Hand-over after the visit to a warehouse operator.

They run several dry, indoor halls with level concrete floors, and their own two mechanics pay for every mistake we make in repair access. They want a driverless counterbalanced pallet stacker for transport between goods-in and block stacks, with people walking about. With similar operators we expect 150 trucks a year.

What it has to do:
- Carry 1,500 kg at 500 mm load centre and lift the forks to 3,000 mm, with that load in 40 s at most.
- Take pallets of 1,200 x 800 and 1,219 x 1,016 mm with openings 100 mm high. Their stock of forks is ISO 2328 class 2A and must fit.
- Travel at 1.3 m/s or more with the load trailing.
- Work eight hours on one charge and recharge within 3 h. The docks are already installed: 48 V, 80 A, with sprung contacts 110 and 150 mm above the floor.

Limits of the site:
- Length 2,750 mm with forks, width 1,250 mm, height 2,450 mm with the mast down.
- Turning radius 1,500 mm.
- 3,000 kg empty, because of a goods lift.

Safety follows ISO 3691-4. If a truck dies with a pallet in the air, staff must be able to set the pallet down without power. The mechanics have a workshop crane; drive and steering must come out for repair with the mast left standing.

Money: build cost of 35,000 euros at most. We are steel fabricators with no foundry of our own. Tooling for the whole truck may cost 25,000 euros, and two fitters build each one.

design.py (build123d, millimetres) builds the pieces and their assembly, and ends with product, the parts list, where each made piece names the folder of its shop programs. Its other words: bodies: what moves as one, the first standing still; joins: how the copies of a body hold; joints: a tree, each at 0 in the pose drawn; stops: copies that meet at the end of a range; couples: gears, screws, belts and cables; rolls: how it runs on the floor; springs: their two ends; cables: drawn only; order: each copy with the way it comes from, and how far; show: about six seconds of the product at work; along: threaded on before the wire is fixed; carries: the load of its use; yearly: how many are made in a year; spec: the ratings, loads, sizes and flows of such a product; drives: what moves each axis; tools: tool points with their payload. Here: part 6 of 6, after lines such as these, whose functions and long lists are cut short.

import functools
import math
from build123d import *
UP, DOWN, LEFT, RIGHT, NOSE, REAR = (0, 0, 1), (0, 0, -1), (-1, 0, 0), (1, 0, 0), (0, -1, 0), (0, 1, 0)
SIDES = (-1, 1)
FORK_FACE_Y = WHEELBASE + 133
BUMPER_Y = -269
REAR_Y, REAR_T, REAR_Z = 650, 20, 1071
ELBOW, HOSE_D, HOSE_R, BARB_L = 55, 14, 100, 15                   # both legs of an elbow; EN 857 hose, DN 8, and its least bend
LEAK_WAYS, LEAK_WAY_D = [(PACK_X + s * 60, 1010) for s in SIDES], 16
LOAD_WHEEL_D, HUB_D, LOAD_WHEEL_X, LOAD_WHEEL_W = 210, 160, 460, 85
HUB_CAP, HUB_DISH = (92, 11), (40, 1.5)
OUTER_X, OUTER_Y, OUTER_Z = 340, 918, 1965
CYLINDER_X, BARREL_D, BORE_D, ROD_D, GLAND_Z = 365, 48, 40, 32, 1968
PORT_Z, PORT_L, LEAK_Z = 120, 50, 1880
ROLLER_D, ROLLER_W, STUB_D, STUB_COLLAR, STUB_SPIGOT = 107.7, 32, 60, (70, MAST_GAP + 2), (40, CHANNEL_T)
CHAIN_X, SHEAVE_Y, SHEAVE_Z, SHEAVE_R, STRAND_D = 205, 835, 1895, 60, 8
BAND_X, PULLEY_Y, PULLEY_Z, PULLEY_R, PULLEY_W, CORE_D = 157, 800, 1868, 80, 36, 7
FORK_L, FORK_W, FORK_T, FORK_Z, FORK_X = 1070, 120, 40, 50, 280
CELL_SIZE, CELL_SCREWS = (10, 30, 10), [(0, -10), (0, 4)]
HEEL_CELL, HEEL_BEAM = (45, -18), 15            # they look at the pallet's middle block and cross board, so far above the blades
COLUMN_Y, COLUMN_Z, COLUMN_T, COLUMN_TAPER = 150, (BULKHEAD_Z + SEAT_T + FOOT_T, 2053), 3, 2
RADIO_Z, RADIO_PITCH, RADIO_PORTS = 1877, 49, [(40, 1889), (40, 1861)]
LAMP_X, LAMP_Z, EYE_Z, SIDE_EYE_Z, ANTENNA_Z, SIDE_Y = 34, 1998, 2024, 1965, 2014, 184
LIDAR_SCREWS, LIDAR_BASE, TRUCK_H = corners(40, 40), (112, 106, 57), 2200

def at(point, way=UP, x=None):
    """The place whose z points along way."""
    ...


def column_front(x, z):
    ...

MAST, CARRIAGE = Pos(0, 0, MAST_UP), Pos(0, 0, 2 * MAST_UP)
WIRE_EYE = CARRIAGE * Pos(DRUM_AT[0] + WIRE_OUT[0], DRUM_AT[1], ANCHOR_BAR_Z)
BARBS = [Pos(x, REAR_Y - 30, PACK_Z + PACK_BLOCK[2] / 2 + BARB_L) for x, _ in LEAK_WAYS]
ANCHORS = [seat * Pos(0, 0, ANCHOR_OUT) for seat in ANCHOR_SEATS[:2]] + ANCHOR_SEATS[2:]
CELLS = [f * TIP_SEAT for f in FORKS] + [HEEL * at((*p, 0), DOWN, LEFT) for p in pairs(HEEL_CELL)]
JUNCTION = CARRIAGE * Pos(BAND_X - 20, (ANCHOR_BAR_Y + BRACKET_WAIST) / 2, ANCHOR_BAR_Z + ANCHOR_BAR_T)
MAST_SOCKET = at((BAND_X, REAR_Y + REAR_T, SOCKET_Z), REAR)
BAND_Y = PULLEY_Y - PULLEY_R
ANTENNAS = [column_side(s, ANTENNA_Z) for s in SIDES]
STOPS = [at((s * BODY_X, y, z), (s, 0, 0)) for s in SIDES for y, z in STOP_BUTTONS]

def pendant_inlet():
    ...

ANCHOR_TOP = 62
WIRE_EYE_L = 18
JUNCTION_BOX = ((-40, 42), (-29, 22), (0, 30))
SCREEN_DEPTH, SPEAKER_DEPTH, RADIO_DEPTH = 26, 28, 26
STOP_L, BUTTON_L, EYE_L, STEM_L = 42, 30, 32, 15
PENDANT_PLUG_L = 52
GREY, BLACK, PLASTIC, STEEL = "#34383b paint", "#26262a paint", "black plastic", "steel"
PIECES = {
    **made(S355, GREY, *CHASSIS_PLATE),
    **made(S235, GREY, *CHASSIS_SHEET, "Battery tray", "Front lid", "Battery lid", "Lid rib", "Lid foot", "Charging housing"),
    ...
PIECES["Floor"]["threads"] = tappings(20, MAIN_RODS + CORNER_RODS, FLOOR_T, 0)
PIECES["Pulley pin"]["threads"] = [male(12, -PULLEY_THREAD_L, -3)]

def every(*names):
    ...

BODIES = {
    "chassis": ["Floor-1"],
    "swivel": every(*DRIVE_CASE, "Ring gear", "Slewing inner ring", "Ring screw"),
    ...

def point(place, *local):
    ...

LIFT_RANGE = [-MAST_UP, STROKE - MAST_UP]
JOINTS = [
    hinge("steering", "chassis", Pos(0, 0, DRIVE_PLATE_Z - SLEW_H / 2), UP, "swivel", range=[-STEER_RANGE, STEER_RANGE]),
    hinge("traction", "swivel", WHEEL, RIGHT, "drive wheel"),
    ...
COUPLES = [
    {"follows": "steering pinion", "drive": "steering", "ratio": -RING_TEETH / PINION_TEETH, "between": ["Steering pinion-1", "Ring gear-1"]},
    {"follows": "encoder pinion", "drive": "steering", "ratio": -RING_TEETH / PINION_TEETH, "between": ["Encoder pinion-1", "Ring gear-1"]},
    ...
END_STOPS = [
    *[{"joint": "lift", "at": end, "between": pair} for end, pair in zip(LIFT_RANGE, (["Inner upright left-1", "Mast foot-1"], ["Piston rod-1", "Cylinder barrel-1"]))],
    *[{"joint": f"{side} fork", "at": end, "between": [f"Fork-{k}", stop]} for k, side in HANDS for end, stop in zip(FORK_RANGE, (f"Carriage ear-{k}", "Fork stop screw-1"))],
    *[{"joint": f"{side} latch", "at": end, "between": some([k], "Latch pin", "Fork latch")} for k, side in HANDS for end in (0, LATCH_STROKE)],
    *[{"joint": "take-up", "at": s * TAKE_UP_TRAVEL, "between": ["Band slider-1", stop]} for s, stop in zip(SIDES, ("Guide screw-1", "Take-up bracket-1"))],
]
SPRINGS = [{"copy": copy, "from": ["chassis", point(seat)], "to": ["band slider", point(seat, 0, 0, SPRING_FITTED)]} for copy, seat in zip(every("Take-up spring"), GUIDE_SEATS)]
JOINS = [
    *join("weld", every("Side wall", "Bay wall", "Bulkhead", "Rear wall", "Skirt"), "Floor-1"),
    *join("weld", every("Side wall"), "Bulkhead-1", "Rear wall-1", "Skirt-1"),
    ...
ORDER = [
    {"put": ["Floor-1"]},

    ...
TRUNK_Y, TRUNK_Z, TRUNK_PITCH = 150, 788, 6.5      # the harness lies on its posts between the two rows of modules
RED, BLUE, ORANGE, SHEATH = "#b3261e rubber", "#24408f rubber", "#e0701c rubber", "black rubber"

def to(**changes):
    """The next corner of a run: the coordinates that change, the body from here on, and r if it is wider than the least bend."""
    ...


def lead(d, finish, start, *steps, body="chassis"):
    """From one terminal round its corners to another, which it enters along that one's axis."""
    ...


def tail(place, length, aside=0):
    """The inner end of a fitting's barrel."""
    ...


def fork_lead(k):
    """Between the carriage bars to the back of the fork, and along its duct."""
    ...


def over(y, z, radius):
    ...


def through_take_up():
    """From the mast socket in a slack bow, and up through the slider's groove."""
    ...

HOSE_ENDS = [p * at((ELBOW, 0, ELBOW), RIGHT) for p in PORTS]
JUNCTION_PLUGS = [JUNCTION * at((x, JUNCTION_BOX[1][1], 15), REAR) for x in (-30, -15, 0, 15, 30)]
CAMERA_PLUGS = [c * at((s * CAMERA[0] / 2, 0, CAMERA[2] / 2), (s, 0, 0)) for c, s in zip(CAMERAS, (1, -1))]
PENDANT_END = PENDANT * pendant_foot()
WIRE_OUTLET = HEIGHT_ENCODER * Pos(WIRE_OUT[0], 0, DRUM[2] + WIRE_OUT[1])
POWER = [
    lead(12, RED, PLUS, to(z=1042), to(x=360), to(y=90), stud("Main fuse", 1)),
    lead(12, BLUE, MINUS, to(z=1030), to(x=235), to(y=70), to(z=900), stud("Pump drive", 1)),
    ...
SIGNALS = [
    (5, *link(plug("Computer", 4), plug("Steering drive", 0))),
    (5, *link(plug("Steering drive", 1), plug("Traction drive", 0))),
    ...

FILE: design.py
CABLES = [
    *POWER,
    *[lead(d, SHEATH, start, to(y=TRUNK_Y - TRUNK_PITCH * (k // 6)), to(z=TRUNK_Z + 5 * (k % 6)), *steps) for k, (d, start, *steps) in enumerate(SIGNALS)],
    *[lead(4, SHEATH, tail(STOPS[2 * k], STOP_L, -4), to(x=s * 380), to(y=220, z=1030), tail(STOPS[2 * k + 1], STOP_L)) for k, s in enumerate(SIDES)],
    *[lead(3, SHEATH, tail(column_front(s * 42, RADIO_Z + 20), COLUMN_T + RADIO_DEPTH), to(y=205), to(z=ANTENNA_Z - 30), tail(a, STEM_L)) for s, a in zip(SIDES, ANTENNAS)],
    lead(10, SHEATH, PENDANT_END, to(z=1380, r=200), to(x=-130, z=1250, r=100), to(z=1155, r=50), to(x=-232, r=50), to(z=1330, r=200), to(x=-195, z=1473), pendant_inlet() * Pos(0, 0, PENDANT_PLUG_L)),

    # to the carriage: a band of four cables, which the take-up holds taut over the pulley, then on from the junction box
    *[lead(CORE_D, SHEATH, MAST_SOCKET * at((x, -22, BAND_Y - REAR_Y - REAR_T), NOSE), *through_take_up(), *over(PULLEY_Y, PULLEY_Z, PULLEY_R),
           at((BAND_X + x, PULLEY_Y + PULLEY_R, JUNCTION.position.Z + JUNCTION_BOX[2][1])))
      for x in ((k - 1.5) * CORE_D for k in range(4))],
    *[lead(4, SHEATH, JUNCTION_PLUGS[4 * k], *fork_lead(k), body="carriage") for k in (0, 1)],
    *[lead(4, SHEATH, JUNCTION_PLUGS[1 + 2 * k], to(y=975), to(x=s * HEEL_CELL[0], y=1000, z=330), CELLS[2 + k] * at((0, -CELL_SIZE[1] / 2, CELL_SIZE[2] / 2), NOSE), body="carriage") for k, s in enumerate(SIDES)],
    lead(5, SHEATH, JUNCTION_PLUGS[2], to(y=1000), to(x=72, y=CAMERA_PLUGS[1].position.Y - 20, z=400), CAMERA_PLUGS[1], body="carriage"),

    # the height encoder's wire, to the carriage: 24 mm out with the forks down, 2,984 mm at the top
    {"d": 1.5, "finish": STEEL, "through": [["chassis", point(WIRE_OUTLET), list(UP)], ["carriage", point(WIRE_EYE, 0, 0, -WIRE_EYE_L), list(UP)]]},

    # two leaf chains, AL 644 (19.05 mm pitch, 4 x 4 lacing), each drawn as six strands
    *[lead(STRAND_D, "blackened steel", fixed * Pos(k * STRAND_D, -out, ANCHOR_TOP), *over(SHEAVE_Y, SHEAVE_Z, SHEAVE_R + out), moving * Pos(k * STRAND_D, out, ANCHOR_TOP))
      for fixed, moving in zip(ANCHORS, ANCHORS[2:]) for k in (-1, 0, 1) for out in (-STRAND_D / 2, STRAND_D / 2)],

    # Pressure hoses from elbow to elbow, and leak-off hoses from the cylinders' heads to the barbs on the valve block.
    *[lead(HOSE_D, SHEATH, start, to(z=560, r=1.5 * HOSE_R), to(x=start.position.X - HOSE_R - 10, y=end.position.Y, z=300, r=1.5 * HOSE_R), to(z=PORT_Z, r=HOSE_R), end)
      for start, end in zip(HOSE_ENDS, HOSE_ENDS[2:])],
    *[lead(8, SHEATH, at((s * CYLINDER_X, OUTER_Y - 32, LEAK_Z), NOSE), to(y=OUTER_Y - 62), to(z=z, r=100), *over_to_hole, to(y=barb.position.Y), barb)
      for s, barb, (_, z), over_to_hole in zip(SIDES, BARBS, LEAK_WAYS, ([to(y=702), to(x=LEAK_WAYS[0][0])], []))],
]


def lifted(height):
    """The inner mast so much higher, with all that rolls along."""
    radii = {"sheave 1": SHEAVE_R, "sheave 2": SHEAVE_R, "cable pulley": PULLEY_R, **{f"roller {k + 1}": (-1) ** k * ROLLER_D / 2 for k in range(8)}}
    return {"lift": height, **{name: round(math.degrees(height / radius)) for name, radius in radii.items()}}

product = {
    "name": "Driverless counterbalanced pallet stacker",
    "yearly": 150,
    "pieces": PIECES,
    "bodies": BODIES,
    "joins": JOINS,
    "joints": JOINTS,
    "couples": COUPLES,
    "stops": END_STOPS,
    "springs": SPRINGS,
    "rolls": {"along": list(REAR), "wheels": [["traction", "Drive tyre-1"], ["left load wheel", "Load tyre-1"], ["right load wheel", "Load tyre-2"]], "driven_by": "traction"},
    "drives": [
        {"joint": "traction", "by": ["Motor stator-1", "Motor rotor-1"], "rated": 260, "peak": 650, "speed": 688, "brake": True},
        {"joint": "steering", "by": ["Servo case-1", "Servo output-1"], "rated": 350, "peak": 600, "speed": 60},
        {"joint": "lift", "by": ["Cylinder barrel-1", "Piston rod-1"], "rated": 37700, "peak": 43900, "speed": 75, "brake": True},
    ],
    "tools": [{"on": "Fork-1", "at": point(CARRIAGE, 0, FORK_FACE_Y + 500, FORK_Z), "payload_kg": 1500}],
    "carries": [{"on": every("Fork"), "newtons": 14700}],
    "cables": CABLES,
    "order": ORDER,
    "show": [
        {"move": {"traction": -230}, "seconds": 1.2},
        {"move": lifted(150), "seconds": 0.8},
        {"move": {"traction": 0}, "seconds": 1.2},
        {"move": {"steering": 70}, "seconds": 0.7},
        {"move": {"steering": 0}, "seconds": 0.6},
        {"move": lifted(LIFT_RANGE[1]), "seconds": 2},
        {"move": lifted(0), "seconds": 1.5},
    ],
    "spec": {"size": [2 * (LOAD_WHEEL_X + LOAD_WHEEL_W + HUB_CAP[1]), FORK_FACE_Y + FORK_L - BUMPER_Y, TRUCK_H], "grams": 2700000, "volts": 48, "run_hours": 8},
}
